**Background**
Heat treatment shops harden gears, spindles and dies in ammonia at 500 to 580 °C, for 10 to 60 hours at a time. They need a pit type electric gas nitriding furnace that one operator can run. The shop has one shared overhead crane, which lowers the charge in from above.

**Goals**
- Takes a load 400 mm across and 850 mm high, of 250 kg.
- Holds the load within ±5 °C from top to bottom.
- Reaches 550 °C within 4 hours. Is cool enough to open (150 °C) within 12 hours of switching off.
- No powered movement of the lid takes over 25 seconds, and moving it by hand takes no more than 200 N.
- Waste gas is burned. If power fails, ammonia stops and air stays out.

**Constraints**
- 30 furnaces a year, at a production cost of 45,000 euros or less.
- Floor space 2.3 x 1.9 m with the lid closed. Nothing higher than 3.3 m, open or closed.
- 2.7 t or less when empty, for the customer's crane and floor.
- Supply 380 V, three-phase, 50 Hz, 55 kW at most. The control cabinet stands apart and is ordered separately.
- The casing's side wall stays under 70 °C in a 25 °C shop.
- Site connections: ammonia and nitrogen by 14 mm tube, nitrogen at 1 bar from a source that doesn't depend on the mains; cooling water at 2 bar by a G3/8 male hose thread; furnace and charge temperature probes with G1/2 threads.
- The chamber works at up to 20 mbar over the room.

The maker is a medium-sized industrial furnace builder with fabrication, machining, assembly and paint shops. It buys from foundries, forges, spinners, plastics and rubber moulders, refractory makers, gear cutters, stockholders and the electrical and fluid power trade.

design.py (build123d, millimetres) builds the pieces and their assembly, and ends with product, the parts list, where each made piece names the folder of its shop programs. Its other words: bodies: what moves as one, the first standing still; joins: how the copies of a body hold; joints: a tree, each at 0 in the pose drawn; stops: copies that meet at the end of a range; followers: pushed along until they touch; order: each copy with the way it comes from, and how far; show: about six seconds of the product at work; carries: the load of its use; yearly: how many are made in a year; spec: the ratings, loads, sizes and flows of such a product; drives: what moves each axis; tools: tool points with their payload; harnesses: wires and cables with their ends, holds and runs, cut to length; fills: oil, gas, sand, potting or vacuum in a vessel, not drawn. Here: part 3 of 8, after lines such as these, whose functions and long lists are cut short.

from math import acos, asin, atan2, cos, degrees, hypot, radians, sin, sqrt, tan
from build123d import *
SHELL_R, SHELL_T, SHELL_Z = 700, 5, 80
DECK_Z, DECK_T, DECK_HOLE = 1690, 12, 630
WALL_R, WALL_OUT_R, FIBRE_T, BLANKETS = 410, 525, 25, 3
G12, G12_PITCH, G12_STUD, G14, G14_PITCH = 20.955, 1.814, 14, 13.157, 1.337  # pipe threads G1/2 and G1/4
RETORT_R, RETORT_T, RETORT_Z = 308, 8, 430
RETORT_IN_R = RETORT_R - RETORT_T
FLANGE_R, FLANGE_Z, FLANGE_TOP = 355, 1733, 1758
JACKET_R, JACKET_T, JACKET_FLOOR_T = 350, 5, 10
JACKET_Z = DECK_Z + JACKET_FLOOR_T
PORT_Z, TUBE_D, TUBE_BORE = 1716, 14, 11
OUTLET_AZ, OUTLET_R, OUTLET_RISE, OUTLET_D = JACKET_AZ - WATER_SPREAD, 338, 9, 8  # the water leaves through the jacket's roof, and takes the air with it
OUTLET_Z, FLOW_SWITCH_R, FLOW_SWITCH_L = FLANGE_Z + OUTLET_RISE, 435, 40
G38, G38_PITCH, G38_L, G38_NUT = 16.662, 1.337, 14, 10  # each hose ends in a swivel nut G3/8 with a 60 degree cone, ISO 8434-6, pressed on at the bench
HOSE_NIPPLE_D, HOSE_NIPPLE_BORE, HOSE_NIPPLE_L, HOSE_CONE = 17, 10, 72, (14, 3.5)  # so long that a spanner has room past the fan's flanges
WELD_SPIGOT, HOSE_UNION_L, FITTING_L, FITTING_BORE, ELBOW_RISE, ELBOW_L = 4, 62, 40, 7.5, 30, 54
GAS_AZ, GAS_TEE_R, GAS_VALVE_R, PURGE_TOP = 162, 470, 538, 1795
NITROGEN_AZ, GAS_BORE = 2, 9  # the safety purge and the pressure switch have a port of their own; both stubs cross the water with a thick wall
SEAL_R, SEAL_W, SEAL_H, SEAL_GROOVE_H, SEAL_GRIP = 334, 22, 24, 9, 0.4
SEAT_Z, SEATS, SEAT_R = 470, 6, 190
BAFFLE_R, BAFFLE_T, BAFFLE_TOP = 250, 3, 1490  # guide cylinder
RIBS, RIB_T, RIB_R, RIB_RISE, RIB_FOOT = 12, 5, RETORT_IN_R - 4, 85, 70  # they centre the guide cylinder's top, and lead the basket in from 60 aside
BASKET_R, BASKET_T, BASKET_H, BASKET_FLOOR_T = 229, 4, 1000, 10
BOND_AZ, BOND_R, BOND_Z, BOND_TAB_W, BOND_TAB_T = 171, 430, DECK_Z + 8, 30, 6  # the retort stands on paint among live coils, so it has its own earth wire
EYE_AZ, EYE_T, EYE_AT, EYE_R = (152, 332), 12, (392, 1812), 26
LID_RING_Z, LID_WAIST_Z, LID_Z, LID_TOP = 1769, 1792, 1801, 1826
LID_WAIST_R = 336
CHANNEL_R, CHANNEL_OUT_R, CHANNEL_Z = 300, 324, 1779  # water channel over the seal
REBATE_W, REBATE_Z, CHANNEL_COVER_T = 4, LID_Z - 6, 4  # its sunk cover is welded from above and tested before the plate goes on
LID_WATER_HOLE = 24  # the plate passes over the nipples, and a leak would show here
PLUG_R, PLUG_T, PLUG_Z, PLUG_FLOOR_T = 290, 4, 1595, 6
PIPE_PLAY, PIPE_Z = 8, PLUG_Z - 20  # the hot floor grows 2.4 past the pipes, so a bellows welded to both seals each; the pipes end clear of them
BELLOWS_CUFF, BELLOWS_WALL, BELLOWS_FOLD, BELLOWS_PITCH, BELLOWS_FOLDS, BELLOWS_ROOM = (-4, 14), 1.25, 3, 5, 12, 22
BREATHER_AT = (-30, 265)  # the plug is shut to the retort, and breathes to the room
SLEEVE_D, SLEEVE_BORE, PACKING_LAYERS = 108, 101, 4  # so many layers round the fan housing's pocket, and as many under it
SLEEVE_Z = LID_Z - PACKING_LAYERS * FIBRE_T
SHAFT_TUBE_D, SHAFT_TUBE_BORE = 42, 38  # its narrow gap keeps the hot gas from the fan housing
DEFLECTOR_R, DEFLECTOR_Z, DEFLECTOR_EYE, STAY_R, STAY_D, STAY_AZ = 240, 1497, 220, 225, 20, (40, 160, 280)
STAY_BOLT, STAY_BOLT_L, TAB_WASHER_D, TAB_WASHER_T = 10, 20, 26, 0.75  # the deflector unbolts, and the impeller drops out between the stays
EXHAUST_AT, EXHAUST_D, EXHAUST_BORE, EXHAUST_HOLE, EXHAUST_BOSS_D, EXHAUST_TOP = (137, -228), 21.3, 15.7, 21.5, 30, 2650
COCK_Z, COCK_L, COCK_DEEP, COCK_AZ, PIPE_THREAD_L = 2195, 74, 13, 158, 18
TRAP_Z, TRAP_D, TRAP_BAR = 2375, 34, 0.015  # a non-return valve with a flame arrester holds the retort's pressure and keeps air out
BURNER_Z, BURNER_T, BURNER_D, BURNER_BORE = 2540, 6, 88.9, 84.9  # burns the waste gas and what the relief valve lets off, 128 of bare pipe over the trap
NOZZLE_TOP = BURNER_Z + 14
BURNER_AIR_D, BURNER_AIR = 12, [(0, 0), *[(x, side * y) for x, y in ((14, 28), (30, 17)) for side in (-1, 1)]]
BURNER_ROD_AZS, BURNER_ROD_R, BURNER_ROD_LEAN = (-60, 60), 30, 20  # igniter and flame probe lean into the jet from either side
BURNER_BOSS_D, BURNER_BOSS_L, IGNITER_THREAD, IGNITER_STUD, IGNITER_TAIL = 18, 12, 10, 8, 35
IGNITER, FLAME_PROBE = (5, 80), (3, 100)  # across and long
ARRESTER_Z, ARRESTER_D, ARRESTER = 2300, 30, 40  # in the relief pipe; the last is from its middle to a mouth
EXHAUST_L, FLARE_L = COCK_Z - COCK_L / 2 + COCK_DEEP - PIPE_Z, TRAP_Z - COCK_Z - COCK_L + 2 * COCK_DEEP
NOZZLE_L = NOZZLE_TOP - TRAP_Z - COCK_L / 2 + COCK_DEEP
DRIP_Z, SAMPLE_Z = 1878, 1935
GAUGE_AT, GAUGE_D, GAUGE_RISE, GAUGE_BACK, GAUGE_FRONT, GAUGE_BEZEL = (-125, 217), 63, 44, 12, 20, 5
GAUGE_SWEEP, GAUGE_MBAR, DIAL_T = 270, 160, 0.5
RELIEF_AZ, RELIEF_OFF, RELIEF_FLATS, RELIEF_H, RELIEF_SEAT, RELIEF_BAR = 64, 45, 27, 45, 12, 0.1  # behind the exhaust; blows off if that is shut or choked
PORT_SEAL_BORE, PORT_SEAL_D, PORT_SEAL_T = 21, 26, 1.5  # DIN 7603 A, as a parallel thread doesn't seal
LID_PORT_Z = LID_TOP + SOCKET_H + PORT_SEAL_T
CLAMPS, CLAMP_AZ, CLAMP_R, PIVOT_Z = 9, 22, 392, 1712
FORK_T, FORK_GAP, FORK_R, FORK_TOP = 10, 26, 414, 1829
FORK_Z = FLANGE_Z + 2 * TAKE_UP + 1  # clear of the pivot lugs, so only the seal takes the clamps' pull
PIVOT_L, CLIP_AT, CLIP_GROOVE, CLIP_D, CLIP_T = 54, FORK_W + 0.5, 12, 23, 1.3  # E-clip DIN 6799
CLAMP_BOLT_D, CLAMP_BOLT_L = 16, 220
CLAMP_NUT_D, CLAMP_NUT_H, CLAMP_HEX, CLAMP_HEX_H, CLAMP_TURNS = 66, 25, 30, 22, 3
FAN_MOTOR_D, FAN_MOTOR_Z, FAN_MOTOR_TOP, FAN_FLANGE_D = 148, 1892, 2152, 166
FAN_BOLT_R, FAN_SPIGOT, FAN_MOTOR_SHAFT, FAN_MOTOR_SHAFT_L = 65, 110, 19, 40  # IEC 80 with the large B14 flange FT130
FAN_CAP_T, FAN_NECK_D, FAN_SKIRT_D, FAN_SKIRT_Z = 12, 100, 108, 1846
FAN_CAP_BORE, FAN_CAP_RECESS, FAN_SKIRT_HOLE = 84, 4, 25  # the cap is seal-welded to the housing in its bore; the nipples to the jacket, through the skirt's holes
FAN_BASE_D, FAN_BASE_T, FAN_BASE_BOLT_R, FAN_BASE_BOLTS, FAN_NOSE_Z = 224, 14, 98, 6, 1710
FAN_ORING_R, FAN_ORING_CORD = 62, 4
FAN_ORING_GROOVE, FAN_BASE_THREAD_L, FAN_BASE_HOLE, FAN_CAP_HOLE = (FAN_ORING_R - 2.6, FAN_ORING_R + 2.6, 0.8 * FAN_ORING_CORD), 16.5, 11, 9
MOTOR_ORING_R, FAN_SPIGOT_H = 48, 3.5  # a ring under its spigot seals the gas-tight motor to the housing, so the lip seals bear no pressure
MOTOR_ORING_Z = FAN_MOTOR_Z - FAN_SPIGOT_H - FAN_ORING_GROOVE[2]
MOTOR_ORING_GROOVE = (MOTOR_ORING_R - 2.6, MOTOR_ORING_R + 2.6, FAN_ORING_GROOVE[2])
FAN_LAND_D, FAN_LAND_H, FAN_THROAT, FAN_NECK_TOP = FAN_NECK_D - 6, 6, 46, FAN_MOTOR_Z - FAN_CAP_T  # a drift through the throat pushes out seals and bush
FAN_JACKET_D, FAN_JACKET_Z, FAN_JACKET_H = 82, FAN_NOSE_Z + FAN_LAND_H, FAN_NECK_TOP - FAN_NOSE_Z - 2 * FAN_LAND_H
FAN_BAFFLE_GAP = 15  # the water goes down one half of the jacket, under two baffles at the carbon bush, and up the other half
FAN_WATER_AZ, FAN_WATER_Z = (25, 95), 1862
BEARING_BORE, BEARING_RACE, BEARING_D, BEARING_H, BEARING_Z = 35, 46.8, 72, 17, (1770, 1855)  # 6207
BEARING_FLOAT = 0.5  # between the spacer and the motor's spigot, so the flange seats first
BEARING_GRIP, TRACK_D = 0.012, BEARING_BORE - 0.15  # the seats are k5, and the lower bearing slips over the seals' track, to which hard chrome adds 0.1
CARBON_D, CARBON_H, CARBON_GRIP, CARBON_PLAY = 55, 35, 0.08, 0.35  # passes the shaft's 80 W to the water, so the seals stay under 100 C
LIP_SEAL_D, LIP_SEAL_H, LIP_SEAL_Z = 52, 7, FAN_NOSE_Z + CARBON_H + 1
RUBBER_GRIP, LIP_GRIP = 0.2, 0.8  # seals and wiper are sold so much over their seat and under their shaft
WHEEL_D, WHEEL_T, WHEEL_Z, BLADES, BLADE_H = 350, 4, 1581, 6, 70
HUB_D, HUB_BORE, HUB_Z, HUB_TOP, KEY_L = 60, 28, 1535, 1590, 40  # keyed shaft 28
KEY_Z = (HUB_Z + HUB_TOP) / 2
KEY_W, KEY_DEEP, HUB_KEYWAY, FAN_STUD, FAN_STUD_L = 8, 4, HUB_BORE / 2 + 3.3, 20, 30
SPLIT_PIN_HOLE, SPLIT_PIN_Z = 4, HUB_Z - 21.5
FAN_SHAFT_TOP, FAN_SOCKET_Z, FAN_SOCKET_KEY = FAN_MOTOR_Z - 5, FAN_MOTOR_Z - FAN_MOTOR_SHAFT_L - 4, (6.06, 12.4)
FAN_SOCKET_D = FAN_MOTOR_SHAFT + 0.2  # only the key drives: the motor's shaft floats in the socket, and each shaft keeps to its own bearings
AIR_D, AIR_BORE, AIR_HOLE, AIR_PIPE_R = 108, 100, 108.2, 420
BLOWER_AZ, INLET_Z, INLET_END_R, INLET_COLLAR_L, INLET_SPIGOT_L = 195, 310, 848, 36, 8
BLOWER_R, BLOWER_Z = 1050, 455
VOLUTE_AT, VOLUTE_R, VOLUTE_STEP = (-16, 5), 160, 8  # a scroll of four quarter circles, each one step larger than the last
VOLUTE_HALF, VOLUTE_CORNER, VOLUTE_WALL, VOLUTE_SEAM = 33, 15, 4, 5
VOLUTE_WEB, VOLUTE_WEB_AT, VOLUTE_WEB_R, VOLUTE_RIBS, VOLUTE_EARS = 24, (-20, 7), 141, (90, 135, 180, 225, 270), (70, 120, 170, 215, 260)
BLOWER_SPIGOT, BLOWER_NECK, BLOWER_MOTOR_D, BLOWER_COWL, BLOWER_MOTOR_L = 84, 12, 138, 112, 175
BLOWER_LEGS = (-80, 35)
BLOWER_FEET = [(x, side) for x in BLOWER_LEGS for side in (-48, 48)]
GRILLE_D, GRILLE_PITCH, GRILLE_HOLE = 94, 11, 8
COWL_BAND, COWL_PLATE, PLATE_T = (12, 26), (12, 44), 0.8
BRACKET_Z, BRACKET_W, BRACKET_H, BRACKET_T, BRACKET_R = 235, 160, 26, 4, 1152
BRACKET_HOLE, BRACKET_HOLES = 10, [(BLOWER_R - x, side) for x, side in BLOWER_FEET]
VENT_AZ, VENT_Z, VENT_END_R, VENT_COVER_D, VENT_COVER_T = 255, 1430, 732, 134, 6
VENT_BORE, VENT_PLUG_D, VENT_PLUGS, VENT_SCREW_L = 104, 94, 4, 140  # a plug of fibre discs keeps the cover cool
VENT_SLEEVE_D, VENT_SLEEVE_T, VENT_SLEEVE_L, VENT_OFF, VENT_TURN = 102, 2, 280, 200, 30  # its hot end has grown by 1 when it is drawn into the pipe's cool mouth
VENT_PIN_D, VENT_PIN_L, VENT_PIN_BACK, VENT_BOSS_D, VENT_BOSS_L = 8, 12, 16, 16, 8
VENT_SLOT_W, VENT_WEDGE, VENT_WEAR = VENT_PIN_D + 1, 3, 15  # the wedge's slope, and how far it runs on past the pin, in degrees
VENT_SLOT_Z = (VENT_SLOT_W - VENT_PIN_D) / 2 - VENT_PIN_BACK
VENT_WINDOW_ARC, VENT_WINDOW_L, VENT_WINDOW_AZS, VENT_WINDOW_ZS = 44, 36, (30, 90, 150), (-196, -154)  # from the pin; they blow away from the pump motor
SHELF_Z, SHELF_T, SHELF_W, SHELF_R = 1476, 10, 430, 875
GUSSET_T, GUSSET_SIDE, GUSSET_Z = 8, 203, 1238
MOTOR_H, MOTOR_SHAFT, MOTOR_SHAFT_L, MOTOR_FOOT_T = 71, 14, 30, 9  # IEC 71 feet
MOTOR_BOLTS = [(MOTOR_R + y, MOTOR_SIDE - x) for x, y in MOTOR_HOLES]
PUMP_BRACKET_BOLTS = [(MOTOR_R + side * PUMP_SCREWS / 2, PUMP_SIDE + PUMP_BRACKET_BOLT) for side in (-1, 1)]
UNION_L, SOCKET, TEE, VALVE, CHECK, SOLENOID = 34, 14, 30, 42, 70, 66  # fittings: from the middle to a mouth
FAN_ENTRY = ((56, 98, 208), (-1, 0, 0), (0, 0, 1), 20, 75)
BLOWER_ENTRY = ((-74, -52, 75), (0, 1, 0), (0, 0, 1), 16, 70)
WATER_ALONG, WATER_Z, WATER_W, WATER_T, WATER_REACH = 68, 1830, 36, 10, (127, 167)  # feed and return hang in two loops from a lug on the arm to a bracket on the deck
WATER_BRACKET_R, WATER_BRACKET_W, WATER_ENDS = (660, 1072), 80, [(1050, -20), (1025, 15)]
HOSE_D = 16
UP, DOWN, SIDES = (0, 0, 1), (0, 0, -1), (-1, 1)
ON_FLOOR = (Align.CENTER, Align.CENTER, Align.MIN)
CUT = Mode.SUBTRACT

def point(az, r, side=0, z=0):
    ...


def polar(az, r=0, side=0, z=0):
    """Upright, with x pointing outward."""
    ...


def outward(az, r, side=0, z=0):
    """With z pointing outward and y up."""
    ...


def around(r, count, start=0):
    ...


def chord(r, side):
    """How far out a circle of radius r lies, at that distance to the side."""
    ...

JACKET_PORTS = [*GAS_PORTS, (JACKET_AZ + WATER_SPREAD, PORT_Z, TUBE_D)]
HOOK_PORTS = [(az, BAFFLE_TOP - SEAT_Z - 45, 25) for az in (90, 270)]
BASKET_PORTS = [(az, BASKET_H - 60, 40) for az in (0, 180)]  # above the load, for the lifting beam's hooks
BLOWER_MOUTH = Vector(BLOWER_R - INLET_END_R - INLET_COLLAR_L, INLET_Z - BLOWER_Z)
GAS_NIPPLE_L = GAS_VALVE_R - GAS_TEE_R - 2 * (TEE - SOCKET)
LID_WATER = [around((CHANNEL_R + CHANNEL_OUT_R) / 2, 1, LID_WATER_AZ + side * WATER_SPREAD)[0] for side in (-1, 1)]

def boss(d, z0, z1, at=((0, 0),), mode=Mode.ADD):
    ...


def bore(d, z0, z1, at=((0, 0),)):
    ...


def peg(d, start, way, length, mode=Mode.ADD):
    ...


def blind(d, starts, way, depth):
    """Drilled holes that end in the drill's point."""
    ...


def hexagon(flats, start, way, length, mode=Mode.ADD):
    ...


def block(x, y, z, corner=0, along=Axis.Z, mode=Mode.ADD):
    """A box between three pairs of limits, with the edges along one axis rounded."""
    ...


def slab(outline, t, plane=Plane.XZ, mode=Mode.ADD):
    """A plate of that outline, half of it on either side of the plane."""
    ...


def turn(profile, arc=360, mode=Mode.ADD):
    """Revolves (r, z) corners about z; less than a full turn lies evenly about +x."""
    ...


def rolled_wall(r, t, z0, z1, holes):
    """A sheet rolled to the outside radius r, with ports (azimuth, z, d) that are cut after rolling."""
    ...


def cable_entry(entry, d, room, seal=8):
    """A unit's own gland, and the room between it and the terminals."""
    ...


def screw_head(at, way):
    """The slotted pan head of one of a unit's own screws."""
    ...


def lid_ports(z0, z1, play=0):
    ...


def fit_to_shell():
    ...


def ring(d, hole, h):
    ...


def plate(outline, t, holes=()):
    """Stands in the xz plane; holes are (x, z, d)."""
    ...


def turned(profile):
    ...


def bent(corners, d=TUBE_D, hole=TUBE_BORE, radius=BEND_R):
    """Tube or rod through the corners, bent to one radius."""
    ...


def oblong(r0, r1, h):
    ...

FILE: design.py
def make_retort_flange():
    h = FLANGE_TOP - FLANGE_Z
    inner, outer, floor = SEAL_R - SEAL_W / 2, SEAL_R + SEAL_W / 2, h - SEAL_GROOVE_H
    mouth, inward = point(OUTLET_AZ, FLANGE_R, 0, OUTLET_RISE), point(OUTLET_AZ, -1)
    with BuildPart() as flange:
        turn([(RETORT_R, 0), (FLANGE_R, 0), (FLANGE_R, h - 1), (FLANGE_R - 1, h), (outer, h), (outer, floor), (inner, floor), (inner, h), (RETORT_R, h)])
        peg(TUBE_D, mouth, inward, WELD_SPIGOT, CUT)
        blind(OUTLET_D, [mouth], inward, FLANGE_R - OUTLET_R + OUTLET_D / 2 + 1)
        peg(OUTLET_D - 0.5, point(OUTLET_AZ, OUTLET_R), UP, OUTLET_RISE, CUT)
    return flange.part


def make_water_pipe():
    return ring(TUBE_D, TUBE_BORE, FLOW_SWITCH_R - FLOW_SWITCH_L / 2 - FLANGE_R + WELD_SPIGOT)


def make_jacket_wall():
    with BuildPart() as wall:
        rolled_wall(JACKET_R, JACKET_T, JACKET_Z, FLANGE_Z, JACKET_PORTS)
    return wall.part


def make_jacket_floor():
    return ring(2 * JACKET_R, 2 * RETORT_R, JACKET_FLOOR_T)


def make_jacket_baffle():
    return plate(oblong(RETORT_R, JACKET_R - JACKET_T - 0.5, FLANGE_Z - JACKET_Z), JACKET_FLOOR_T)


def hose_seat(top):
    """The section of a G3/8 male end with its cone, from the outside round to the bore."""
    mouth, deep = HOSE_CONE
    return [(HOSE_NIPPLE_D / 2, top - G38_L - 1), (G38 / 2, top - G38_L), (G38 / 2, top - 0.8), (G38 / 2 - 0.8, top), (mouth / 2, top), (HOSE_NIPPLE_BORE / 2, top - deep)]


def make_hose_nipple():
    return turned([(HOSE_NIPPLE_BORE / 2, -WELD_SPIGOT), (TUBE_D / 2, -WELD_SPIGOT), (TUBE_D / 2, 0), (HOSE_NIPPLE_D / 2, 0), *hose_seat(HOSE_NIPPLE_L)])


def make_hose_union():
    upper = hose_seat(HOSE_UNION_L / 2)
    return turned([*[(r, -z) for r, z in reversed(upper)], *upper])


def swivel_nut():
    """On a seat that ends at z = 0."""
    mouth, deep = HOSE_CONE
    hexagon(22, (0, 0, -G38_NUT), UP, G38_NUT + 6)
    bore(G38, -G38_NUT, 2)
    turn([(0, -deep), (HOSE_NIPPLE_BORE / 2, -deep), (mouth / 2, 0), (mouth / 2, 10), (0, 10)])
    bore(FITTING_BORE, -deep, 10)


def press_sleeve(end, way):
    peg(HOSE_D + 3, end, -Vector(way), 30)
    peg(FITTING_BORE, end, -Vector(way), 30, CUT)


def make_hose_fitting():
    with BuildPart() as fitting:
        swivel_nut()
        press_sleeve((0, 0, FITTING_L), UP)
    return fitting.part


def make_hose_elbow():
    end = (ELBOW_L, 0, ELBOW_RISE)
    tube = bent([(0, 0, 0), (0, 0, ELBOW_RISE), end], 12, FITTING_BORE, 18)
    with BuildPart() as elbow:
        swivel_nut()
        add(tube)
        press_sleeve(end, (1, 0, 0))
    return elbow.part


def water_plate(start, end, width, unions):
    with BuildPart() as part:
        with BuildSketch():
            with Locations((start, 0)):
                Rectangle(end - start, width, align=(Align.MIN, Align.CENTER))
            fillet(vertices().group_by(Axis.X)[-1], 10)
            with Locations(*unions):
                Circle(HOSE_NIPPLE_D / 2 + 0.1, mode=CUT)
        extrude(amount=WATER_T)
    return part.part


def make_water_lug():
    return water_plate(0, WATER_REACH[1] + WATER_W / 2, WATER_W, [(reach, 0) for reach in WATER_REACH])


def make_water_bracket():
    return water_plate(*WATER_BRACKET_R, WATER_BRACKET_W, WATER_ENDS)


def make_retort_bracket():
    low, step = RETORT_Z + 2, BAFFLE_R + 2
    wall = chord(RETORT_IN_R, EYE_T / 2)
    return plate([(SEAT_R, SEAT_Z - 18), (wall, low), (wall, SEAT_Z + 60), (step + 20, SEAT_Z + 60), (step, SEAT_Z + 20), (step, SEAT_Z), (SEAT_R, SEAT_Z)], EYE_T)


def make_retort_eye():
    r, z = EYE_AT
    with BuildPart() as eye:
        with BuildSketch(Plane.XZ):
            Polygon((FLANGE_R, FLANGE_Z), (r + 10, FLANGE_Z), (r + EYE_R, FLANGE_TOP), (r + EYE_R, z), (r - EYE_R, z), (r - EYE_R, LID_RING_Z), (FLANGE_R, FLANGE_TOP - 2), align=None)
            with Locations(EYE_AT):
                Circle(EYE_R)
                Circle(EYE_R / 2, mode=CUT)
        extrude(amount=EYE_T / 2, both=True)
    return eye.part


def make_earth_tab():
    half = BOND_TAB_W / 2
    with BuildPart() as tab:
        block((RETORT_R, BOND_R + half), (-half, half), (0, BOND_TAB_T), 8)
        bore(2 * JACKET_R, 0, BOND_TAB_T)
    return tab.part


def make_pivot_lug():
    back = chord(JACKET_R, FORK_GAP / 2)
    return plate([(back, DECK_Z + 2), (FORK_R, DECK_Z + 2), (FORK_R, FLANGE_Z), (back, FLANGE_Z)], FORK_T, [(CLAMP_R, PIVOT_Z, CLAMP_BOLT_D + 0.5)])


def make_lid_seal():
    with BuildPart() as seal:
        turn(oblong(SEAL_R - SEAL_W / 2 - SEAL_GRIP, SEAL_R + SEAL_W / 2 + SEAL_GRIP, SEAL_H))  # wider than its groove, which grips it
        fillet(seal.edges().group_by(Axis.Z)[-1], SEAL_W / 2 - 1)
    return seal.part


def make_gas_pipe():
    return ring(TUBE_D, GAS_BORE, GAS_TEE_R - TEE + SOCKET - RETORT_IN_R)


def make_gas_nipple():
    return ring(TUBE_D, TUBE_BORE, GAS_NIPPLE_L)


def make_purge_pipe():
    return ring(TUBE_D, TUBE_BORE, PURGE_TOP - PORT_Z - TEE + SOCKET)


def make_guide_cylinder():
    with BuildPart() as guide:
        rolled_wall(BAFFLE_R, BAFFLE_T, 0, BAFFLE_TOP - SEAT_Z, HOOK_PORTS)
    return guide.part


def make_guide_rib():
    """Its toe lies on the guide cylinder's rim, at z = 0."""
    toe = BAFFLE_R - BAFFLE_T
    return plate([(toe, 0), (BAFFLE_R, 0), (BAFFLE_R, -RIB_FOOT), (BAFFLE_R + 10, -RIB_FOOT), (RIB_R, 0), (RIB_R, RIB_RISE), (RIB_R - RIB_T, RIB_RISE), (toe, RIB_T)], RIB_T)


def make_basket_wall():
    with BuildPart() as wall:
        rolled_wall(BASKET_R, BASKET_T, 0, BASKET_H, BASKET_PORTS)
    return wall.part


def make_basket_floor():
    with BuildPart() as floor:
        boss(2 * BASKET_R, 0, BASKET_FLOOR_T)
        bore(36, 0, BASKET_FLOOR_T, [(0, 0), *[at for k in range(1, 5) for at in around(48 * k, 6 * k, 7.5)]])
    return floor.part


# Clamps

def make_swing_bolt():
    with BuildPart() as bolt:
        peg(2 * CLAMP_BOLT_D, (0, -9.5, 0), (0, 1, 0), 19)
        boss(CLAMP_BOLT_D, 0, CLAMP_BOLT_L)
        chamfer(bolt.edges().sort_by(Axis.Z)[-1], 1.5)
        peg(CLAMP_BOLT_D + 0.1, (0, -10, 0), (0, 1, 0), 20, CUT)
    return bolt.part


def make_clamp_nut():
    with BuildPart() as nut:
        boss(CLAMP_NUT_D, 0, CLAMP_NUT_H)
        chamfer(nut.edges().sort_by(Axis.Z)[-1], 3)
        hexagon(CLAMP_HEX, (0, 0, CLAMP_NUT_H), UP, CLAMP_HEX_H)
        bore(CLAMP_BOLT_D, 0, CLAMP_NUT_H + CLAMP_HEX_H)  # M16
    return nut.part


def make_pivot_pin():
    r, groove, end = CLAMP_BOLT_D / 2 - 0.03, CLIP_GROOVE / 2, -CLIP_AT - CLIP_T - 0.05
    return turned([(0, -PIVOT_L), (r - 1.5, -PIVOT_L), (r, 1.5 - PIVOT_L), (r, end), (groove, end), (groove, -CLIP_AT), (r, -CLIP_AT), (r, 0), (12, 0), (12, 3), (11, 4), (0, 4)])


# Lid

def make_lid_plate():
    h = LID_TOP - LID_Z
    with BuildPart() as lid:
        boss(2 * FLANGE_R, 0, h)
        bore(SLEEVE_BORE, 0, h)
        turn([(r, h - z) for r, z in oblong(*FAN_ORING_GROOVE)], mode=CUT)
        bore(10, h - FAN_BASE_THREAD_L, h, around(FAN_BASE_BOLT_R, FAN_BASE_BOLTS))  # M10, blind to stay gas-tight
        blind(8.5, [(*at, h) for at in around(FAN_BASE_BOLT_R, FAN_BASE_BOLTS)], DOWN, FAN_BASE_THREAD_L + 2.25)
        lid_ports(0, h)
        bore(LID_WATER_HOLE, 0, h, LID_WATER)
        bore(G14, 0, h, [BREATHER_AT])  # G1/4 port
    return lid.part


def make_lid_ring():
    inner = PLUG_R - PLUG_T
    waist, top = (z - LID_RING_Z for z in (LID_WAIST_Z, LID_Z))
    with BuildPart() as part:
        turn([(inner, 0), (FLANGE_R, 0), (FLANGE_R, waist), (LID_WAIST_R, waist), (LID_WAIST_R, top), (inner, top)])
        for wider, floor in ((0, CHANNEL_Z), (REBATE_W, REBATE_Z)):
            turn([(r, top - z) for r, z in oblong(CHANNEL_R - wider, CHANNEL_OUT_R + wider, LID_Z - floor)], mode=CUT)
    return part.part


def make_channel_cover():
    lap = REBATE_W - 0.3
    with BuildPart() as cover:
        turn(oblong(CHANNEL_R - lap, CHANNEL_OUT_R + lap, CHANNEL_COVER_T))
        bore(TUBE_D + 0.2, 0, CHANNEL_COVER_T, LID_WATER)
    return cover.part


def make_lid_breather():
    with BuildPart() as breather:
        boss(G14, -9, 0)
        hexagon(17, (0, 0, 0), UP, 5)
        turn([(0, 5), (7, 5), (5, 14), (0, 14)])  # sintered cone
        bore(7, -9, 11)
    return breather.part


def bellows(pipe, hole):
    """Its cuff stands in the plug's floor, whose underside is z = 0, and its collar fits the pipe. The folds are drawn outside only"""
    (low, high), cuff = BELLOWS_CUFF, (hole + PIPE_PLAY) / 2
    top = high + BELLOWS_FOLDS * BELLOWS_PITCH
    folds = [(cuff + BELLOWS_FOLD * (k % 2), high + k * BELLOWS_PITCH / 2) for k in range(2 * BELLOWS_FOLDS + 1)]
    collar = [(cuff, top + 4), (pipe / 2 + BELLOWS_WALL, top + 4), (pipe / 2 + BELLOWS_WALL, top + 12), (pipe / 2, top + 12), (pipe / 2, top + 2), (cuff - BELLOWS_WALL, top + 2)]
    return turned([(cuff - BELLOWS_WALL, low), (cuff, low), *folds, *collar])


def make_pipe_bellows():
    return bellows(TUBE_D, TUBE_D)


def make_exhaust_bellows():
    return bellows(EXHAUST_D, EXHAUST_HOLE)


def make_lid_baffle():
    return plate(oblong(CHANNEL_R, CHANNEL_OUT_R - 0.5, REBATE_Z - CHANNEL_Z - 0.2), 4)


def make_plug_wall():
    return ring(2 * PLUG_R, 2 * (PLUG_R - PLUG_T), LID_RING_Z - PLUG_Z - PLUG_FLOOR_T)


def make_plug_floor():
    with BuildPart() as floor:
        boss(2 * PLUG_R, 0, PLUG_FLOOR_T)
        bore(SHAFT_TUBE_D, 0, PLUG_FLOOR_T)
        lid_ports(0, PLUG_FLOOR_T, PIPE_PLAY)
    return floor.part


def packing(tube, play):
    with BuildPart() as part:
        boss(2 * (PLUG_R - PLUG_T) - 1, 0, FIBRE_T)
        bore(tube + 1, 0, FIBRE_T)
        lid_ports(0, FIBRE_T, play)
    return part.part


def make_lid_packing():
    return packing(SLEEVE_D, PIPE_PLAY)


def make_plug_packing():
    return packing(SHAFT_TUBE_D, BELLOWS_ROOM)


def make_fan_sleeve():
    return ring(SLEEVE_D, SLEEVE_BORE, LID_Z - SLEEVE_Z)


def make_sleeve_floor():
    return ring(SLEEVE_BORE, SHAFT_TUBE_D, PLUG_FLOOR_T)


def make_shaft_tube():
    return ring(SHAFT_TUBE_D, SHAFT_TUBE_BORE, SLEEVE_Z + PLUG_FLOOR_T - PLUG_Z)


def make_lid_fork():
    back = chord(FLANGE_R, FORK_GAP / 2)
    return plate([(back + 9, FORK_Z), (FORK_R, FORK_Z), (FORK_R, FORK_TOP), (back, FORK_TOP), (back, LID_RING_Z), (back + 2, FLANGE_TOP)], FORK_T)  # its toe centres the lid


def make_deflector():
    with BuildPart() as deflector:
        boss(2 * DEFLECTOR_R, 0, BAFFLE_T)
        bore(DEFLECTOR_EYE, 0, BAFFLE_T)
        bore(STAY_BOLT + 2, 0, BAFFLE_T, around(STAY_R, len(STAY_AZ), STAY_AZ[0]))
    return deflector.part


def make_deflector_stay():
    with BuildPart() as stay:
        boss(STAY_D, 0, PLUG_Z - DEFLECTOR_Z - BAFFLE_T)
        bore(STAY_BOLT, 0, STAY_BOLT_L)  # M10
        blind(8.5, [(0, 0, 0)], UP, STAY_BOLT_L + 2.25)
    return stay.part

def make_tab_washer():
    """DIN 93, as fitted: its tab is bent over the deflector's rim, and its edge against a flat of the bolt."""
    t, rim, flat_at = TAB_WASHER_T, DEFLECTOR_R - STAY_R, METRIC[STAY_BOLT][0] / 2
    with BuildPart() as washer:
        boss(TAB_WASHER_D, 0, t)
        block((-rim, rim), (flat_at + t, rim), (0, t), mode=CUT)
        block((-5, 5), (flat_at, flat_at + t), (0, 5))
        block((0, rim + t), (-5, 5), (0, t))
        block((rim, rim + t), (-5, 5), (-6, t))
        bore(METRIC[STAY_BOLT][3], 0, t)
    return washer.part


def pipe_outline(length):
    """Half-inch pipe with a G1/2 male thread on its upper end, which is sealed with PTFE tape."""
    return [(EXHAUST_D / 2, 0), (EXHAUST_D / 2, length - PIPE_THREAD_L - 1), (G12 / 2, length - PIPE_THREAD_L), (G12 / 2, length)]


def threaded_pipe(length):
    return turned([(EXHAUST_BORE / 2, 0), *pipe_outline(length), (EXHAUST_BORE / 2, length)])


def make_exhaust_pipe():
    return threaded_pipe(EXHAUST_L)


def make_flare_pipe():
    """Threaded at both ends."""
    upper = pipe_outline(FLARE_L)[1:]
    return turned([(EXHAUST_BORE / 2, 0), *[(r, FLARE_L - z) for r, z in reversed(upper)], *upper, (EXHAUST_BORE / 2, FLARE_L)])


def make_exhaust_trap():
    half = COCK_L / 2
    with BuildPart() as trap:
        boss(TRAP_D, -half + 14, half - 14)
        for way in SIDES:
            hexagon(27, (0, 0, way * (half - 14)), (0, 0, way), 14)
            peg(G12, (0, 0, way * half), (0, 0, -way), COCK_DEEP, CUT)
        bore(15, -half, half)
    return trap.part


def make_burner_nozzle():
    return threaded_pipe(NOZZLE_L)


def make_burner_floor():
    with BuildPart() as floor:
        boss(BURNER_D, 0, BURNER_T)
        bore(EXHAUST_HOLE, 0, BURNER_T, [(-RELIEF_OFF / 2, 0)])
        bore(TUBE_D + 1, 0, BURNER_T, [(RELIEF_OFF / 2, 0)])  # the relief pipe slides here
        for az in BURNER_ROD_AZS:
            peg(IGNITER_THREAD, point(az, BURNER_ROD_R - 1) - (RELIEF_OFF / 2, 0, 0), UP, BURNER_T, CUT)
        bore(BURNER_AIR_D, 0, BURNER_T, BURNER_AIR)
    return floor.part


def make_burner_shroud():
    return ring(BURNER_D, BURNER_BORE, EXHAUST_TOP - BURNER_Z - BURNER_T)


def make_burner_boss():
    with BuildPart() as part:
        boss(BURNER_BOSS_D, 0, 2 * BURNER_BOSS_L)
        split(bisect_by=Plane(Pos(0, 0, BURNER_BOSS_L) * Rot(0, BURNER_ROD_LEAN, 0)), keep=Keep.BOTTOM)
        bore(IGNITER_THREAD, 0, 2 * BURNER_BOSS_L)  # M10 x 1
    return part.part


def burner_rod(d, length):
    with BuildPart() as rod:
        boss(IGNITER_THREAD, -IGNITER_TAIL, IGNITER_STUD)
        hexagon(12, (0, 0, 0), DOWN, 10)
        boss(d, 0, length)
    return rod.part


def make_igniter():
    return burner_rod(*IGNITER)


def make_flame_probe():
    return burner_rod(*FLAME_PROBE)


def make_relief_pipe():
    return ring(TUBE_D, TUBE_BORE, ARRESTER_Z - ARRESTER + SOCKET - LID_PORT_Z - RELIEF_H)


def make_relief_arrester():
    with BuildPart() as arrester:
        boss(ARRESTER_D, SOCKET + 4 - ARRESTER, ARRESTER - SOCKET - 4)
        boss(18, -ARRESTER, ARRESTER)
        tube_mouth(UP, ARRESTER)
        tube_mouth(DOWN, ARRESTER)
    return arrester.part


def make_relief_nozzle():
    return ring(TUBE_D, TUBE_BORE, NOZZLE_TOP - ARRESTER_Z - ARRESTER + SOCKET)


def make_exhaust_boss():
    return ring(EXHAUST_BOSS_D, EXHAUST_HOLE, 48)


def make_drip_pipe():
    return ring(TUBE_D, TUBE_BORE, DRIP_Z + SOCKET - PIPE_Z)


def make_sample_pipe():
    return ring(TUBE_D, TUBE_BORE, SAMPLE_Z - TEE + SOCKET - PIPE_Z)


def make_probe_pipe():
    return ring(TUBE_D, TUBE_BORE, LID_TOP - PIPE_Z)


def make_exhaust_cock():
    half = COCK_L / 2
    with BuildPart() as cock:
        boss(32, -half + 14, half - 14)
        for way in (1, -1):
            hexagon(27, (0, 0, way * (half - 14)), (0, 0, way), 14)
            peg(G12, (0, 0, way * half), (0, 0, -way), COCK_DEEP, CUT)
        peg(16, (0, 0, 0), (1, 0, 0), 22)
        bore(15, -half, half)
        peg(8.1, (0, 0, 0), (1, 0, 0), 22, CUT)
        Sphere(11.55, mode=CUT)
    return cock.part


def make_exhaust_lever():
    with BuildPart() as lever:
        Sphere(11.5)
        peg(8, (0, 0, 0), (1, 0, 0), 32)
        hexagon(12, (25.5, 0, 0), (1, 0, 0), 5)  # the lever's nut
        bore(15, -12, 12)
        slab([(23, -9), (25.5, -9), (25.5, 30), (32, 50), (36, 115), (33.5, 115), (29.5, 50), (23, 30)], 14)
    return lever.part


def make_dripper():
    head = 150
    with BuildPart() as dripper:
        turn([(0, 0), (28, 0), (28, 6), (12, 20), (9, 20), (9, 76), (6, 76), (6, head), (0, head)])
        hexagon(20, (0, 0, 24), UP, 16)
        peg(16, (-42, 0, head), (1, 0, 0), 84)
        heads = [(-28, 0), (28, 0)]
        boss(14, head, head + 36, heads)
        boss(26, head + 36, head + 46, heads)
        bore(TUBE_D, 0, SOCKET)
        bore(5, 0, head)
        peg(6, (-42, 0, head), (1, 0, 0), 84, CUT)
    return dripper.part


def make_sample_cock():
    with BuildPart() as cock:
        boss(18, -TEE, 14)
        boss(10, 14, 80)
        peg(8, (0, 0, 0), (-1, 0, 0), 20)
        peg(20, (-20, 0, 0), (-1, 0, 0), 6)
        tube_mouth(DOWN, TEE, 6)
        bore(6, 0, 80)
    return cock.part


def make_port_seal():
    return ring(PORT_SEAL_D, PORT_SEAL_BORE + 0.2, PORT_SEAL_T)


def make_relief_valve():
    with BuildPart() as valve:
        boss(RELIEF_FLATS - 1, 0, RELIEF_H)
        chamfer(valve.edges().sort_by(Axis.Z)[-1], 2)
        hexagon(RELIEF_FLATS, (0, 0, 0), UP, RELIEF_H / 3)
        boss(G12, -G12_STUD, 0)
        bore(RELIEF_SEAT, -G12_STUD, RELIEF_H / 3)  # up to the poppet
        tube_mouth(UP, RELIEF_H + SOCKET, 0)
        bore(TUBE_BORE, RELIEF_H / 2, RELIEF_H)
        bore(RELIEF_SEAT + 6, RELIEF_H / 2, RELIEF_H - 6)
    return valve.part


def make_gauge_case():
    """Its stud points down and its dial faces +y."""
    front, back = (0, GAUGE_FRONT, GAUGE_RISE), (0, -1, 0)
    with BuildPart() as case:
        peg(GAUGE_D - 2, front, back, GAUGE_FRONT + GAUGE_BACK)
        fillet(case.edges().sort_by(Axis.Y)[0], 2)
        peg(GAUGE_D, front, back, GAUGE_BEZEL + 1)
        peg(GAUGE_D - GAUGE_BEZEL, front, back, GAUGE_BEZEL, CUT)
        Box(22, 22, GAUGE_RISE, align=ON_FLOOR)  # spanner flats
        boss(G12, -G12_STUD, 0)
        bore(3, -G12_STUD, 0)
    return case.part


def make_gauge_dial():
    r = (GAUGE_D - GAUGE_BEZEL) / 2
    with BuildPart() as dial:
        with BuildSketch():
            Circle(r - 0.1)
            for step, length in ((5, 2), (20, 4)):
                with PolarLocations(r - 3 - length / 2, GAUGE_MBAR // step + 1, 90 - GAUGE_SWEEP / 2, GAUGE_SWEEP, endpoint=True):
                    Rectangle(length, length / 5, mode=CUT)
        extrude(amount=DIAL_T)
    return dial.part


def make_gauge_pointer():
    with BuildPart() as pointer:
        with BuildSketch():
            Circle(3)
            Polygon((-1.5, -8), (1.5, -8), (0.3, 22), (-0.3, 22), align=None)
        extrude(amount=DIAL_T)
    return pointer.part


# Fan

def make_fan_housing():
    land, throat, seals, shoulder = FAN_LAND_D / 2, FAN_THROAT / 2, LIP_SEAL_Z + 2 * LIP_SEAL_H, FAN_NOSE_Z + CARBON_H
    with BuildPart() as housing:
        turn([(CARBON_D / 2, FAN_NOSE_Z), (land, FAN_NOSE_Z), (land, FAN_NECK_TOP), (BEARING_D / 2, FAN_NECK_TOP),
              (BEARING_D / 2, BEARING_Z[0]), (31, BEARING_Z[0]), (31, BEARING_Z[0] - 3), (throat, BEARING_Z[0] - 3), (throat, seals),
              (LIP_SEAL_D / 2, seals), (LIP_SEAL_D / 2, LIP_SEAL_Z), (LIP_SEAL_D / 2 + 0.5, shoulder), (CARBON_D / 2, shoulder)])
        rims = housing.edges().filter_by(GeomType.CIRCLE).group_by(Axis.Z)
        chamfer(rims[0] + rims[-1], 1)
        turn([(r, z + FAN_JACKET_Z) for r, z in oblong(FAN_JACKET_D / 2, land, FAN_JACKET_H)], mode=CUT)  # water room
    return housing.part


def make_carbon_bush():
    r, hole = (CARBON_D + CARBON_GRIP) / 2, (TRACK_D + CARBON_PLAY) / 2
    return turned([(hole, 0), (r, 0), (r, CARBON_H - 2), (r - 0.7, CARBON_H), (hole + 1, CARBON_H), (hole, CARBON_H - 2)])


def make_fan_jacket():
    with BuildPart() as jacket:
        boss(FAN_NECK_D, FAN_NOSE_Z, FAN_NECK_TOP)
        bore(FAN_LAND_D, FAN_NOSE_Z, FAN_NECK_TOP)
        for az in FAN_WATER_AZ:
            peg(TUBE_D, (0, 0, FAN_WATER_Z), point(az, 1), FAN_NECK_D, CUT)
    return jacket.part


def make_fan_baffle():
    return plate(oblong(FAN_JACKET_D / 2, FAN_LAND_D / 2 - 0.3, FAN_JACKET_H - FAN_BAFFLE_GAP - 0.5), 3)


def make_fan_flange():
    with BuildPart() as flange:
        boss(FAN_BASE_D, 0, FAN_BASE_T)
        bore(FAN_NECK_D, 0, FAN_BASE_T)
        bore(FAN_BASE_HOLE, 0, FAN_BASE_T, around(FAN_BASE_BOLT_R, FAN_BASE_BOLTS))
    return flange.part


def make_fan_housing_cap():
    under = FAN_MOTOR_Z - FAN_CAP_T
    with BuildPart() as cap:
        turn([(FAN_NECK_D / 2, FAN_SKIRT_Z), (FAN_SKIRT_D / 2, FAN_SKIRT_Z), (FAN_SKIRT_D / 2, under), (FAN_FLANGE_D / 2, under),
              (FAN_FLANGE_D / 2, FAN_MOTOR_Z), (FAN_SPIGOT / 2, FAN_MOTOR_Z), (FAN_SPIGOT / 2, FAN_MOTOR_Z - FAN_CAP_RECESS),
              (FAN_CAP_BORE / 2, FAN_MOTOR_Z - FAN_CAP_RECESS), (FAN_CAP_BORE / 2, under), (FAN_NECK_D / 2, under)])
        turn([(r, z + MOTOR_ORING_Z) for r, z in oblong(*MOTOR_ORING_GROOVE)], mode=CUT)
        bore(FAN_CAP_HOLE, under, FAN_MOTOR_Z, around(FAN_BOLT_R, 4, 45))
        for az in FAN_WATER_AZ:
            peg(FAN_SKIRT_HOLE, (0, 0, FAN_WATER_Z), point(az, 1), FAN_SKIRT_D, CUT)
    return cap.part


def make_bearing_sleeve():
    return ring(BEARING_D - 0.2, 62, BEARING_Z[1] - BEARING_Z[0] - BEARING_H)


def make_bearing_spacer():
    return ring(BEARING_D - 0.2, 62, FAN_MOTOR_Z - FAN_SPIGOT_H - BEARING_FLOAT - BEARING_Z[1] - BEARING_H)


def fan_shaft_outline():
    r, seat, stud, end = (BEARING_BORE + BEARING_GRIP) / 2, HUB_BORE / 2 - 0.01, FAN_STUD / 2, HUB_Z - FAN_STUD_L
    track, low, high = TRACK_D / 2, BEARING_Z[0] + BEARING_H, BEARING_Z[1]
    return [(0, end), (stud - 2, end), (stud, end + 2), (stud, HUB_Z - 2), (stud - 2, HUB_Z - 2), (stud - 2, HUB_Z + 2), (seat, HUB_Z + 2), (seat, HUB_TOP), (track - 1, HUB_TOP), (track, HUB_TOP + 3),
            (track, BEARING_Z[0] - 1), (r, BEARING_Z[0] - 1), (r, low), (21, low), (21, high), (r, high), (r, FAN_SHAFT_TOP - 3), (r - 1, FAN_SHAFT_TOP), (0, FAN_SHAFT_TOP)]


def make_fan_shaft():
    key, reach = FAN_SOCKET_KEY
    with BuildPart() as shaft:
        turn(fan_shaft_outline())
        bore(FAN_SOCKET_D, FAN_SOCKET_Z, FAN_SHAFT_TOP)
        block((0, reach), (-key / 2, key / 2), (FAN_SOCKET_Z, FAN_SHAFT_TOP), 1, mode=CUT)  # keyed hub 19
        with BuildSketch(Plane(outward(0, HUB_BORE / 2 - KEY_DEEP, 0, KEY_Z))):
            SlotOverall(KEY_L, KEY_W, rotation=90)
        extrude(amount=KEY_W, mode=CUT)
        peg(SPLIT_PIN_HOLE, (-FAN_STUD, 0, SPLIT_PIN_Z), (1, 0, 0), 2 * FAN_STUD, CUT)
    return shaft.part


def make_fan_key():
    with BuildPart() as key:
        with BuildSketch():
            SlotOverall(KEY_L, KEY_W, rotation=90)
        extrude(amount=7)
    return key.part


def make_fan_hub():
    h = HUB_TOP - HUB_Z
    with BuildPart() as hub:
        boss(HUB_D, 0, h)
        bore(HUB_BORE, 0, h)
        block((0, HUB_KEYWAY), (-KEY_W / 2, KEY_W / 2), (0, h), mode=CUT)  # keyed hub 28
    return hub.part


def make_fan_disc():
    return ring(WHEEL_D, HUB_D, WHEEL_T)


def make_fan_blade():
    root = HUB_Z + 6 - WHEEL_Z
    return plate([(HUB_D / 2, 0), (HUB_D / 2, root), (DEFLECTOR_EYE / 2, -BLADE_H), (WHEEL_D / 2, -BLADE_H), (WHEEL_D / 2, 0)], WHEEL_T)


def make_bearing_inner():
    return ring(BEARING_RACE, BEARING_BORE, BEARING_H)


def make_bearing_outer():
    return ring(BEARING_D, BEARING_RACE + 0.1, BEARING_H)


def make_lip_seal():
    r, out, h = BEARING_BORE / 2, (LIP_SEAL_D + RUBBER_GRIP) / 2, LIP_SEAL_H
    return turned([(r + 1.5, 0), (out, 0), (out, h), (out - 2.4, h), (out - 2.4, 2), (r + 2.4, 2), (r + 2.4, 6.5), (r + 1.5, 6.5), (r - LIP_GRIP / 2, 5), (r + 1.4, 2)])


def make_o_ring(r):
    with BuildPart() as seal:
        Torus(r, FAN_ORING_CORD / 2)
    return seal.part


def make_fan_motor():
    r, rim, h = FAN_MOTOR_D / 2, FAN_FLANGE_D / 2, FAN_MOTOR_TOP - FAN_MOTOR_Z
    with BuildPart() as motor:
        turn([(0, -FAN_SPIGOT_H), (FAN_SPIGOT / 2, -FAN_SPIGOT_H), (FAN_SPIGOT / 2, 0), (rim, 0), (rim, 14), (r, 16), (r, h - 12), (rim - 3, h - 12), (rim - 3, h - 3), (r - 20, h), (r - 20, h + 8), (0, h + 8)])
        block((-36, 36), (r - 15, r + 45), (150, 230), 6, Axis.Y)  # terminal box; it faces the open yoke, toward the column
        cable_entry(FAN_ENTRY, 20, 34)
        bore(8, 0, 13, around(FAN_BOLT_R, 4, 45))
        bore(FAN_MOTOR_SHAFT + 0.2, -FAN_SPIGOT_H, h - 30)
        bore(71, 69.9, 160.1)  # the rotor's room
    return motor.part


def make_fan_motor_shaft():
    with BuildPart() as shaft:
        boss(FAN_MOTOR_SHAFT, -FAN_MOTOR_SHAFT_L, FAN_MOTOR_TOP - FAN_MOTOR_Z - 31)
        block((0, 12), (-3, 3), (-37, -7), 1)
        boss(70, 70, 160)
    return shaft.part


# Cooling air

def make_air_pipe():
    return ring(AIR_D, AIR_BORE, INLET_END_R - AIR_PIPE_R)


def make_inlet_collar():
    r, spigot = BLOWER_SPIGOT / 2 + 0.5, AIR_BORE / 2 - 0.3
    return turned([(r, -INLET_SPIGOT_L), (spigot, -INLET_SPIGOT_L), (spigot, 0), (spigot + 2, 0), (spigot + 2, 10), (r + 5, 14), (r + 5, INLET_COLLAR_L), (r, INLET_COLLAR_L)])


def make_vent_pipe():
    length = VENT_END_R - AIR_PIPE_R
    with BuildPart() as pipe:
        boss(AIR_D, 0, length)
        bore(VENT_BORE, 0, length)
        peg(VENT_BOSS_D, (0, 0, length - VENT_PIN_BACK), (0, -1, 0), AIR_D, CUT)
    return pipe.part


def make_vent_boss():
    return ring(VENT_BOSS_D, VENT_PIN_D, VENT_BOSS_L)  # M8


def make_vent_sleeve():
    """The cover lies on z = 0, and the pin stands toward +x when it is latched."""
    r = VENT_SLEEVE_D / 2
    wall = (r - VENT_SLEEVE_T - 2, r + 2)
    with BuildPart() as window:
        turn(oblong(*wall, VENT_WINDOW_L), VENT_WINDOW_ARC)
    with BuildPart() as wedge:
        turn([(x, z - VENT_SLOT_W / 2) for x, z in oblong(*wall, VENT_SLOT_W)], VENT_TURN + VENT_WEAR)
    with BuildPart() as sleeve:
        rolled_wall(r, VENT_SLEEVE_T, -VENT_SLEEVE_L, 0, [])
        with Locations(*[polar(az, z=z) for az in VENT_WINDOW_AZS for z in VENT_WINDOW_ZS]):
            add(window.part, mode=CUT)
        with BuildSketch(Plane(outward(-VENT_TURN, wall[0], 0, VENT_SLOT_Z - VENT_OFF / 2))):
            SlotCenterToCenter(VENT_OFF, VENT_SLOT_W, rotation=90)
        extrude(amount=wall[1] - wall[0], mode=CUT)
        with Locations(Pos(0, 0, VENT_SLOT_Z) * Rot(VENT_WEDGE, 0, 0) * polar((VENT_WEAR - VENT_TURN) / 2)):
            add(wedge.part, mode=CUT)
    return sleeve.part


def make_vent_plug():
    return ring(VENT_PLUG_D, 18, FIBRE_T)


def make_vent_cover():
    return ring(VENT_COVER_D, 17, VENT_COVER_T)


def make_blower_bracket():
    half, t = BRACKET_W / 2, BRACKET_T
    with BuildPart() as bracket:
        block((WALL_OUT_R, BRACKET_R), (-half, half), (-BRACKET_W, 0), 2 * t, Axis.X)
        block((WALL_OUT_R, BRACKET_R), (t - half, half - t), (-BRACKET_W, -t), t, Axis.X, CUT)
        block((WALL_OUT_R, BRACKET_R), (-half, half), (-BRACKET_W, -BRACKET_H), mode=CUT)
        fit_to_shell()
        block((0, chord(SHELL_R, half - 2 * t)), (-half, half), (-BRACKET_H, 0), mode=CUT)
        bore(BRACKET_HOLE, -t, 0, BRACKET_HOLES)
    return bracket.part


def make_bracket_end():
    with BuildPart() as end:
        block((0, BRACKET_T), (-BRACKET_W / 2, BRACKET_W / 2), (-BRACKET_H, 0))
        fillet(end.edges().filter_by(Axis.X).group_by(Axis.Z)[-1], 2 * BRACKET_T)
    return end.part


def make_bracket_gusset():
    top, low, tip = BRACKET_Z - BRACKET_T, SHELL_Z + 2, BRACKET_R - 50
    return plate([(SHELL_R, low), (SHELL_R + 25, low), (tip, top - 12), (tip, top), (SHELL_R, top)], GUSSET_T)


def scroll(angle, out=0):
    """A point of the scroll's outline, which runs from its tongue at -90 round to the outlet at 270."""
    quarter = min(int(angle + 90) // 90, 3)
    return Vector(*VOLUTE_AT) + point(90 * quarter, VOLUTE_STEP / 2, VOLUTE_STEP / 2) + point(angle, VOLUTE_R + quarter * VOLUTE_STEP + out)


def scroll_plate(out, half):
    with BuildSketch() as plan:
        with BuildLine():
            for start in range(-90, 270, 90):
                ThreePointArc(*[scroll(start + step, out) for step in (0, 45, 90)])
            Line(scroll(270, out), scroll(-90, out))
        make_face()
    extrude(plan.sketch, half, both=True)


def volute(wall=0):
    """The casing's outside, or with a wall the room in it: a scroll with sunk sides, whose rim runs out into the round outlet."""
    half, corner, throat = VOLUTE_HALF - wall, VOLUTE_CORNER - wall, scroll(270, -VOLUTE_WEB)
    with BuildPart() as part:
        scroll_plate(-wall, half)
        fillet(part.edges().filter_by(GeomType.CIRCLE), corner)
        for side in SIDES:
            with Locations(aim((*VOLUTE_WEB_AT, side * (VOLUTE_WEB - wall)), (0, 0, side))):
                Cone(VOLUTE_WEB_R + wall - 4, VOLUTE_WEB_R + wall, VOLUTE_HALF - VOLUTE_WEB, align=ON_FLOOR, mode=CUT)
        with BuildSketch(Plane(throat, x_dir=(0, 1, 0), z_dir=(1, 0, 0))):
            RectangleRounded(2 * (VOLUTE_WEB - wall), 2 * half, corner)
        with BuildSketch(Plane(BLOWER_MOUTH - (BLOWER_NECK, 0, 0), x_dir=(0, 1, 0), z_dir=(1, 0, 0))):
            Circle(BLOWER_SPIGOT / 2 + 1 - wall)
        loft()
    return part.part


def make_blower_casing():
    """The motor's axis is z; the outlet points to +x and the feet to -y."""
    sole = BRACKET_Z - BLOWER_Z
    outside, room = volute(), volute(VOLUTE_WALL)
    with BuildPart() as casing:
        add(outside)
        scroll_plate(VOLUTE_SEAM, VOLUTE_SEAM)  # the seam of the two halves
        ears = [(at.X, at.Y) for at in (*[scroll(angle, VOLUTE_SEAM) for angle in VOLUTE_EARS], BLOWER_MOUTH - (60, BLOWER_SPIGOT / 2 + 3))]
        boss(11, -6, 6, ears)
        boss(7, -9, 9, ears)
        peg(102, BLOWER_MOUTH, (-1, 0, 0), BLOWER_NECK)
        peg(BLOWER_SPIGOT, BLOWER_MOUTH, (1, 0, 0), 20)
        for angle in VOLUTE_RIBS:
            tip = Vector(*VOLUTE_WEB_AT).dot(point(angle, 1)) + VOLUTE_WEB_R
            slab([(0, VOLUTE_WEB - 1), (tip, VOLUTE_WEB - 1), (tip, VOLUTE_WEB + 2), (0, VOLUTE_HALF)], 4, Plane.XZ.rotated((0, 0, angle)))
        block((5, 65), (92, 114), (VOLUTE_WEB - 1, VOLUTE_WEB + PLATE_T), 3)  # the plate that shows which way it turns
        boss(BLOWER_MOTOR_D, 0, VOLUTE_HALF)
        boss(18, 0, VOLUTE_HALF, around(BLOWER_MOTOR_D / 2, 4, 45))
        boss(120, -VOLUTE_HALF - 12, 0)
        for x in BLOWER_LEGS:
            slab([(x - 11, sole), (x + 11, sole), (x + 22, BLOWER_MOUTH.Y), (x - 22, BLOWER_MOUTH.Y)], 44, Plane.XY)
            block((x - 13, x + 13), (sole, sole + 8), (-60, 60), 8, Axis.Y)
        for x, side in BLOWER_FEET:
            peg(9, (x, sole, side), (0, 1, 0), 8, CUT)
        add(room, mode=CUT)
        peg(BLOWER_SPIGOT + 2 - 2 * VOLUTE_WALL, BLOWER_MOUTH + (20, 0, 0), (-1, 0, 0), 20 + BLOWER_NECK, CUT)
        bore(110, -VOLUTE_HALF - 9, 0)
        with BuildSketch(Plane.XY.offset(-VOLUTE_HALF - 12)):
            with GridLocations(9, 1, 11, 1):
                Rectangle(6, 110)
            Circle(53, mode=Mode.INTERSECT)
        extrude(amount=4, mode=CUT)  # inlet guard
        bore(MOTOR_SHAFT + 2, 0, VOLUTE_HALF)
    return casing.part


def make_blower_motor():
    r = BLOWER_MOTOR_D / 2
    with BuildPart() as motor:
        boss(2 * r - 22, VOLUTE_HALF, BLOWER_COWL + 10)
        with BuildSketch(Plane.XY.offset(VOLUTE_HALF)):
            with PolarLocations(r - 8, 24):
                Rectangle(14, 3)
        extrude(amount=BLOWER_COWL - VOLUTE_HALF)
        boss(2 * r - 4, BLOWER_COWL - 4, BLOWER_COWL + 10)
        block((-r - 22, -r + 16), (-36, 36), (VOLUTE_HALF + 8, BLOWER_COWL - 8), 6, Axis.X)
        block((-r - 28, -r - 22), (-39, 39), (VOLUTE_HALF + 5, BLOWER_COWL - 5), 8, Axis.X)
        for y in (-31, 31):
            for z in (VOLUTE_HALF + 13, BLOWER_COWL - 13):
                screw_head((-r - 28, y, z), (-1, 0, 0))
        for angle in range(45, 360, 90):  # the lugs by which it is bolted to the casing
            with BuildSketch(Plane(polar(angle, r - 7, 0, VOLUTE_HALF))):
                SlotOverall(32, 18)
            extrude(amount=6)
            hexagon(10, point(angle, r, 0, VOLUTE_HALF + 6), UP, 4)
        cable_entry(BLOWER_ENTRY, 18, 30)
        bore(MOTOR_SHAFT + 0.2, VOLUTE_HALF, BLOWER_COWL + 10)
    return motor.part


def cowl(d, length):
    """A motor's fan cowl, open toward -z, with a punched grille."""
    with BuildPart() as part:
        with BuildSketch(Plane.XZ) as section:
            Polygon((d / 2 - 2, 0), (d / 2, 0), (d / 2, length - 18), (d / 2 - 14, length), (0, length), (0, length - 2), (d / 2 - 15, length - 2), (d / 2 - 2, length - 19), align=None)
            fillet([v for v in section.vertices() if v.X > 1 and v.Y > 1], 12)
        revolve(axis=Axis.Z)
        with BuildSketch(Plane.XY.offset(length)):
            with Locations(Rot(0, 0, 45)), GridLocations(GRILLE_PITCH, GRILLE_PITCH, 9, 9):
                Rectangle(GRILLE_HOLE, GRILLE_HOLE)
            Circle(GRILLE_D / 2, mode=Mode.INTERSECT)
        extrude(amount=-4, mode=CUT)
        for angle in (90, 210, 330):
            screw_head(point(angle, d / 2, 0, 6), point(angle, 1))
    return part.part


def on_cowl(d, span, az=0, arc=360):
    """A thin raised strip round a cowl, between two heights."""
    with BuildSketch(Plane.XZ.rotated((0, 0, az))) as strip:
        with Locations((d / 2, sum(span) / 2)):
            Rectangle(2 * PLATE_T, span[1] - span[0])
    revolve(strip.sketch, axis=Axis.Z, revolution_arc=arc)


def make_blower_cowl():
    plain = cowl(BLOWER_MOTOR_D, BLOWER_MOTOR_L - BLOWER_COWL)
    with BuildPart() as part:
        add(plain)
        on_cowl(BLOWER_MOTOR_D, COWL_BAND)
    return part.part


def make_blower_wheel():
    with BuildPart() as wheel:
        boss(MOTOR_SHAFT, -10, BLOWER_COWL + 36)
        boss(250, 16, 19)
        boss(36, -10, 16)
        with Locations((0, 0, -18)), PolarLocations(88, 12):
            Box(72, 3, 34, align=ON_FLOOR)
        with Locations((0, 0, BLOWER_COWL + 16)), PolarLocations(27, 6):
            Box(46, 3, 20, align=ON_FLOOR)  # the motor's own fan
    return wheel.part


# Power pack

def make_pump_shelf():
    with BuildPart() as shelf:
        block((WALL_OUT_R, SHELF_R), (-SHELF_W / 2, SHELF_W / 2), (-SHELF_T, 0), 5)
        fit_to_shell()
        bore(7, -SHELF_T, 0, MOTOR_BOLTS)
        bore(8, -SHELF_T, 0, PUMP_BRACKET_BOLTS)  # M8
    return shelf.part
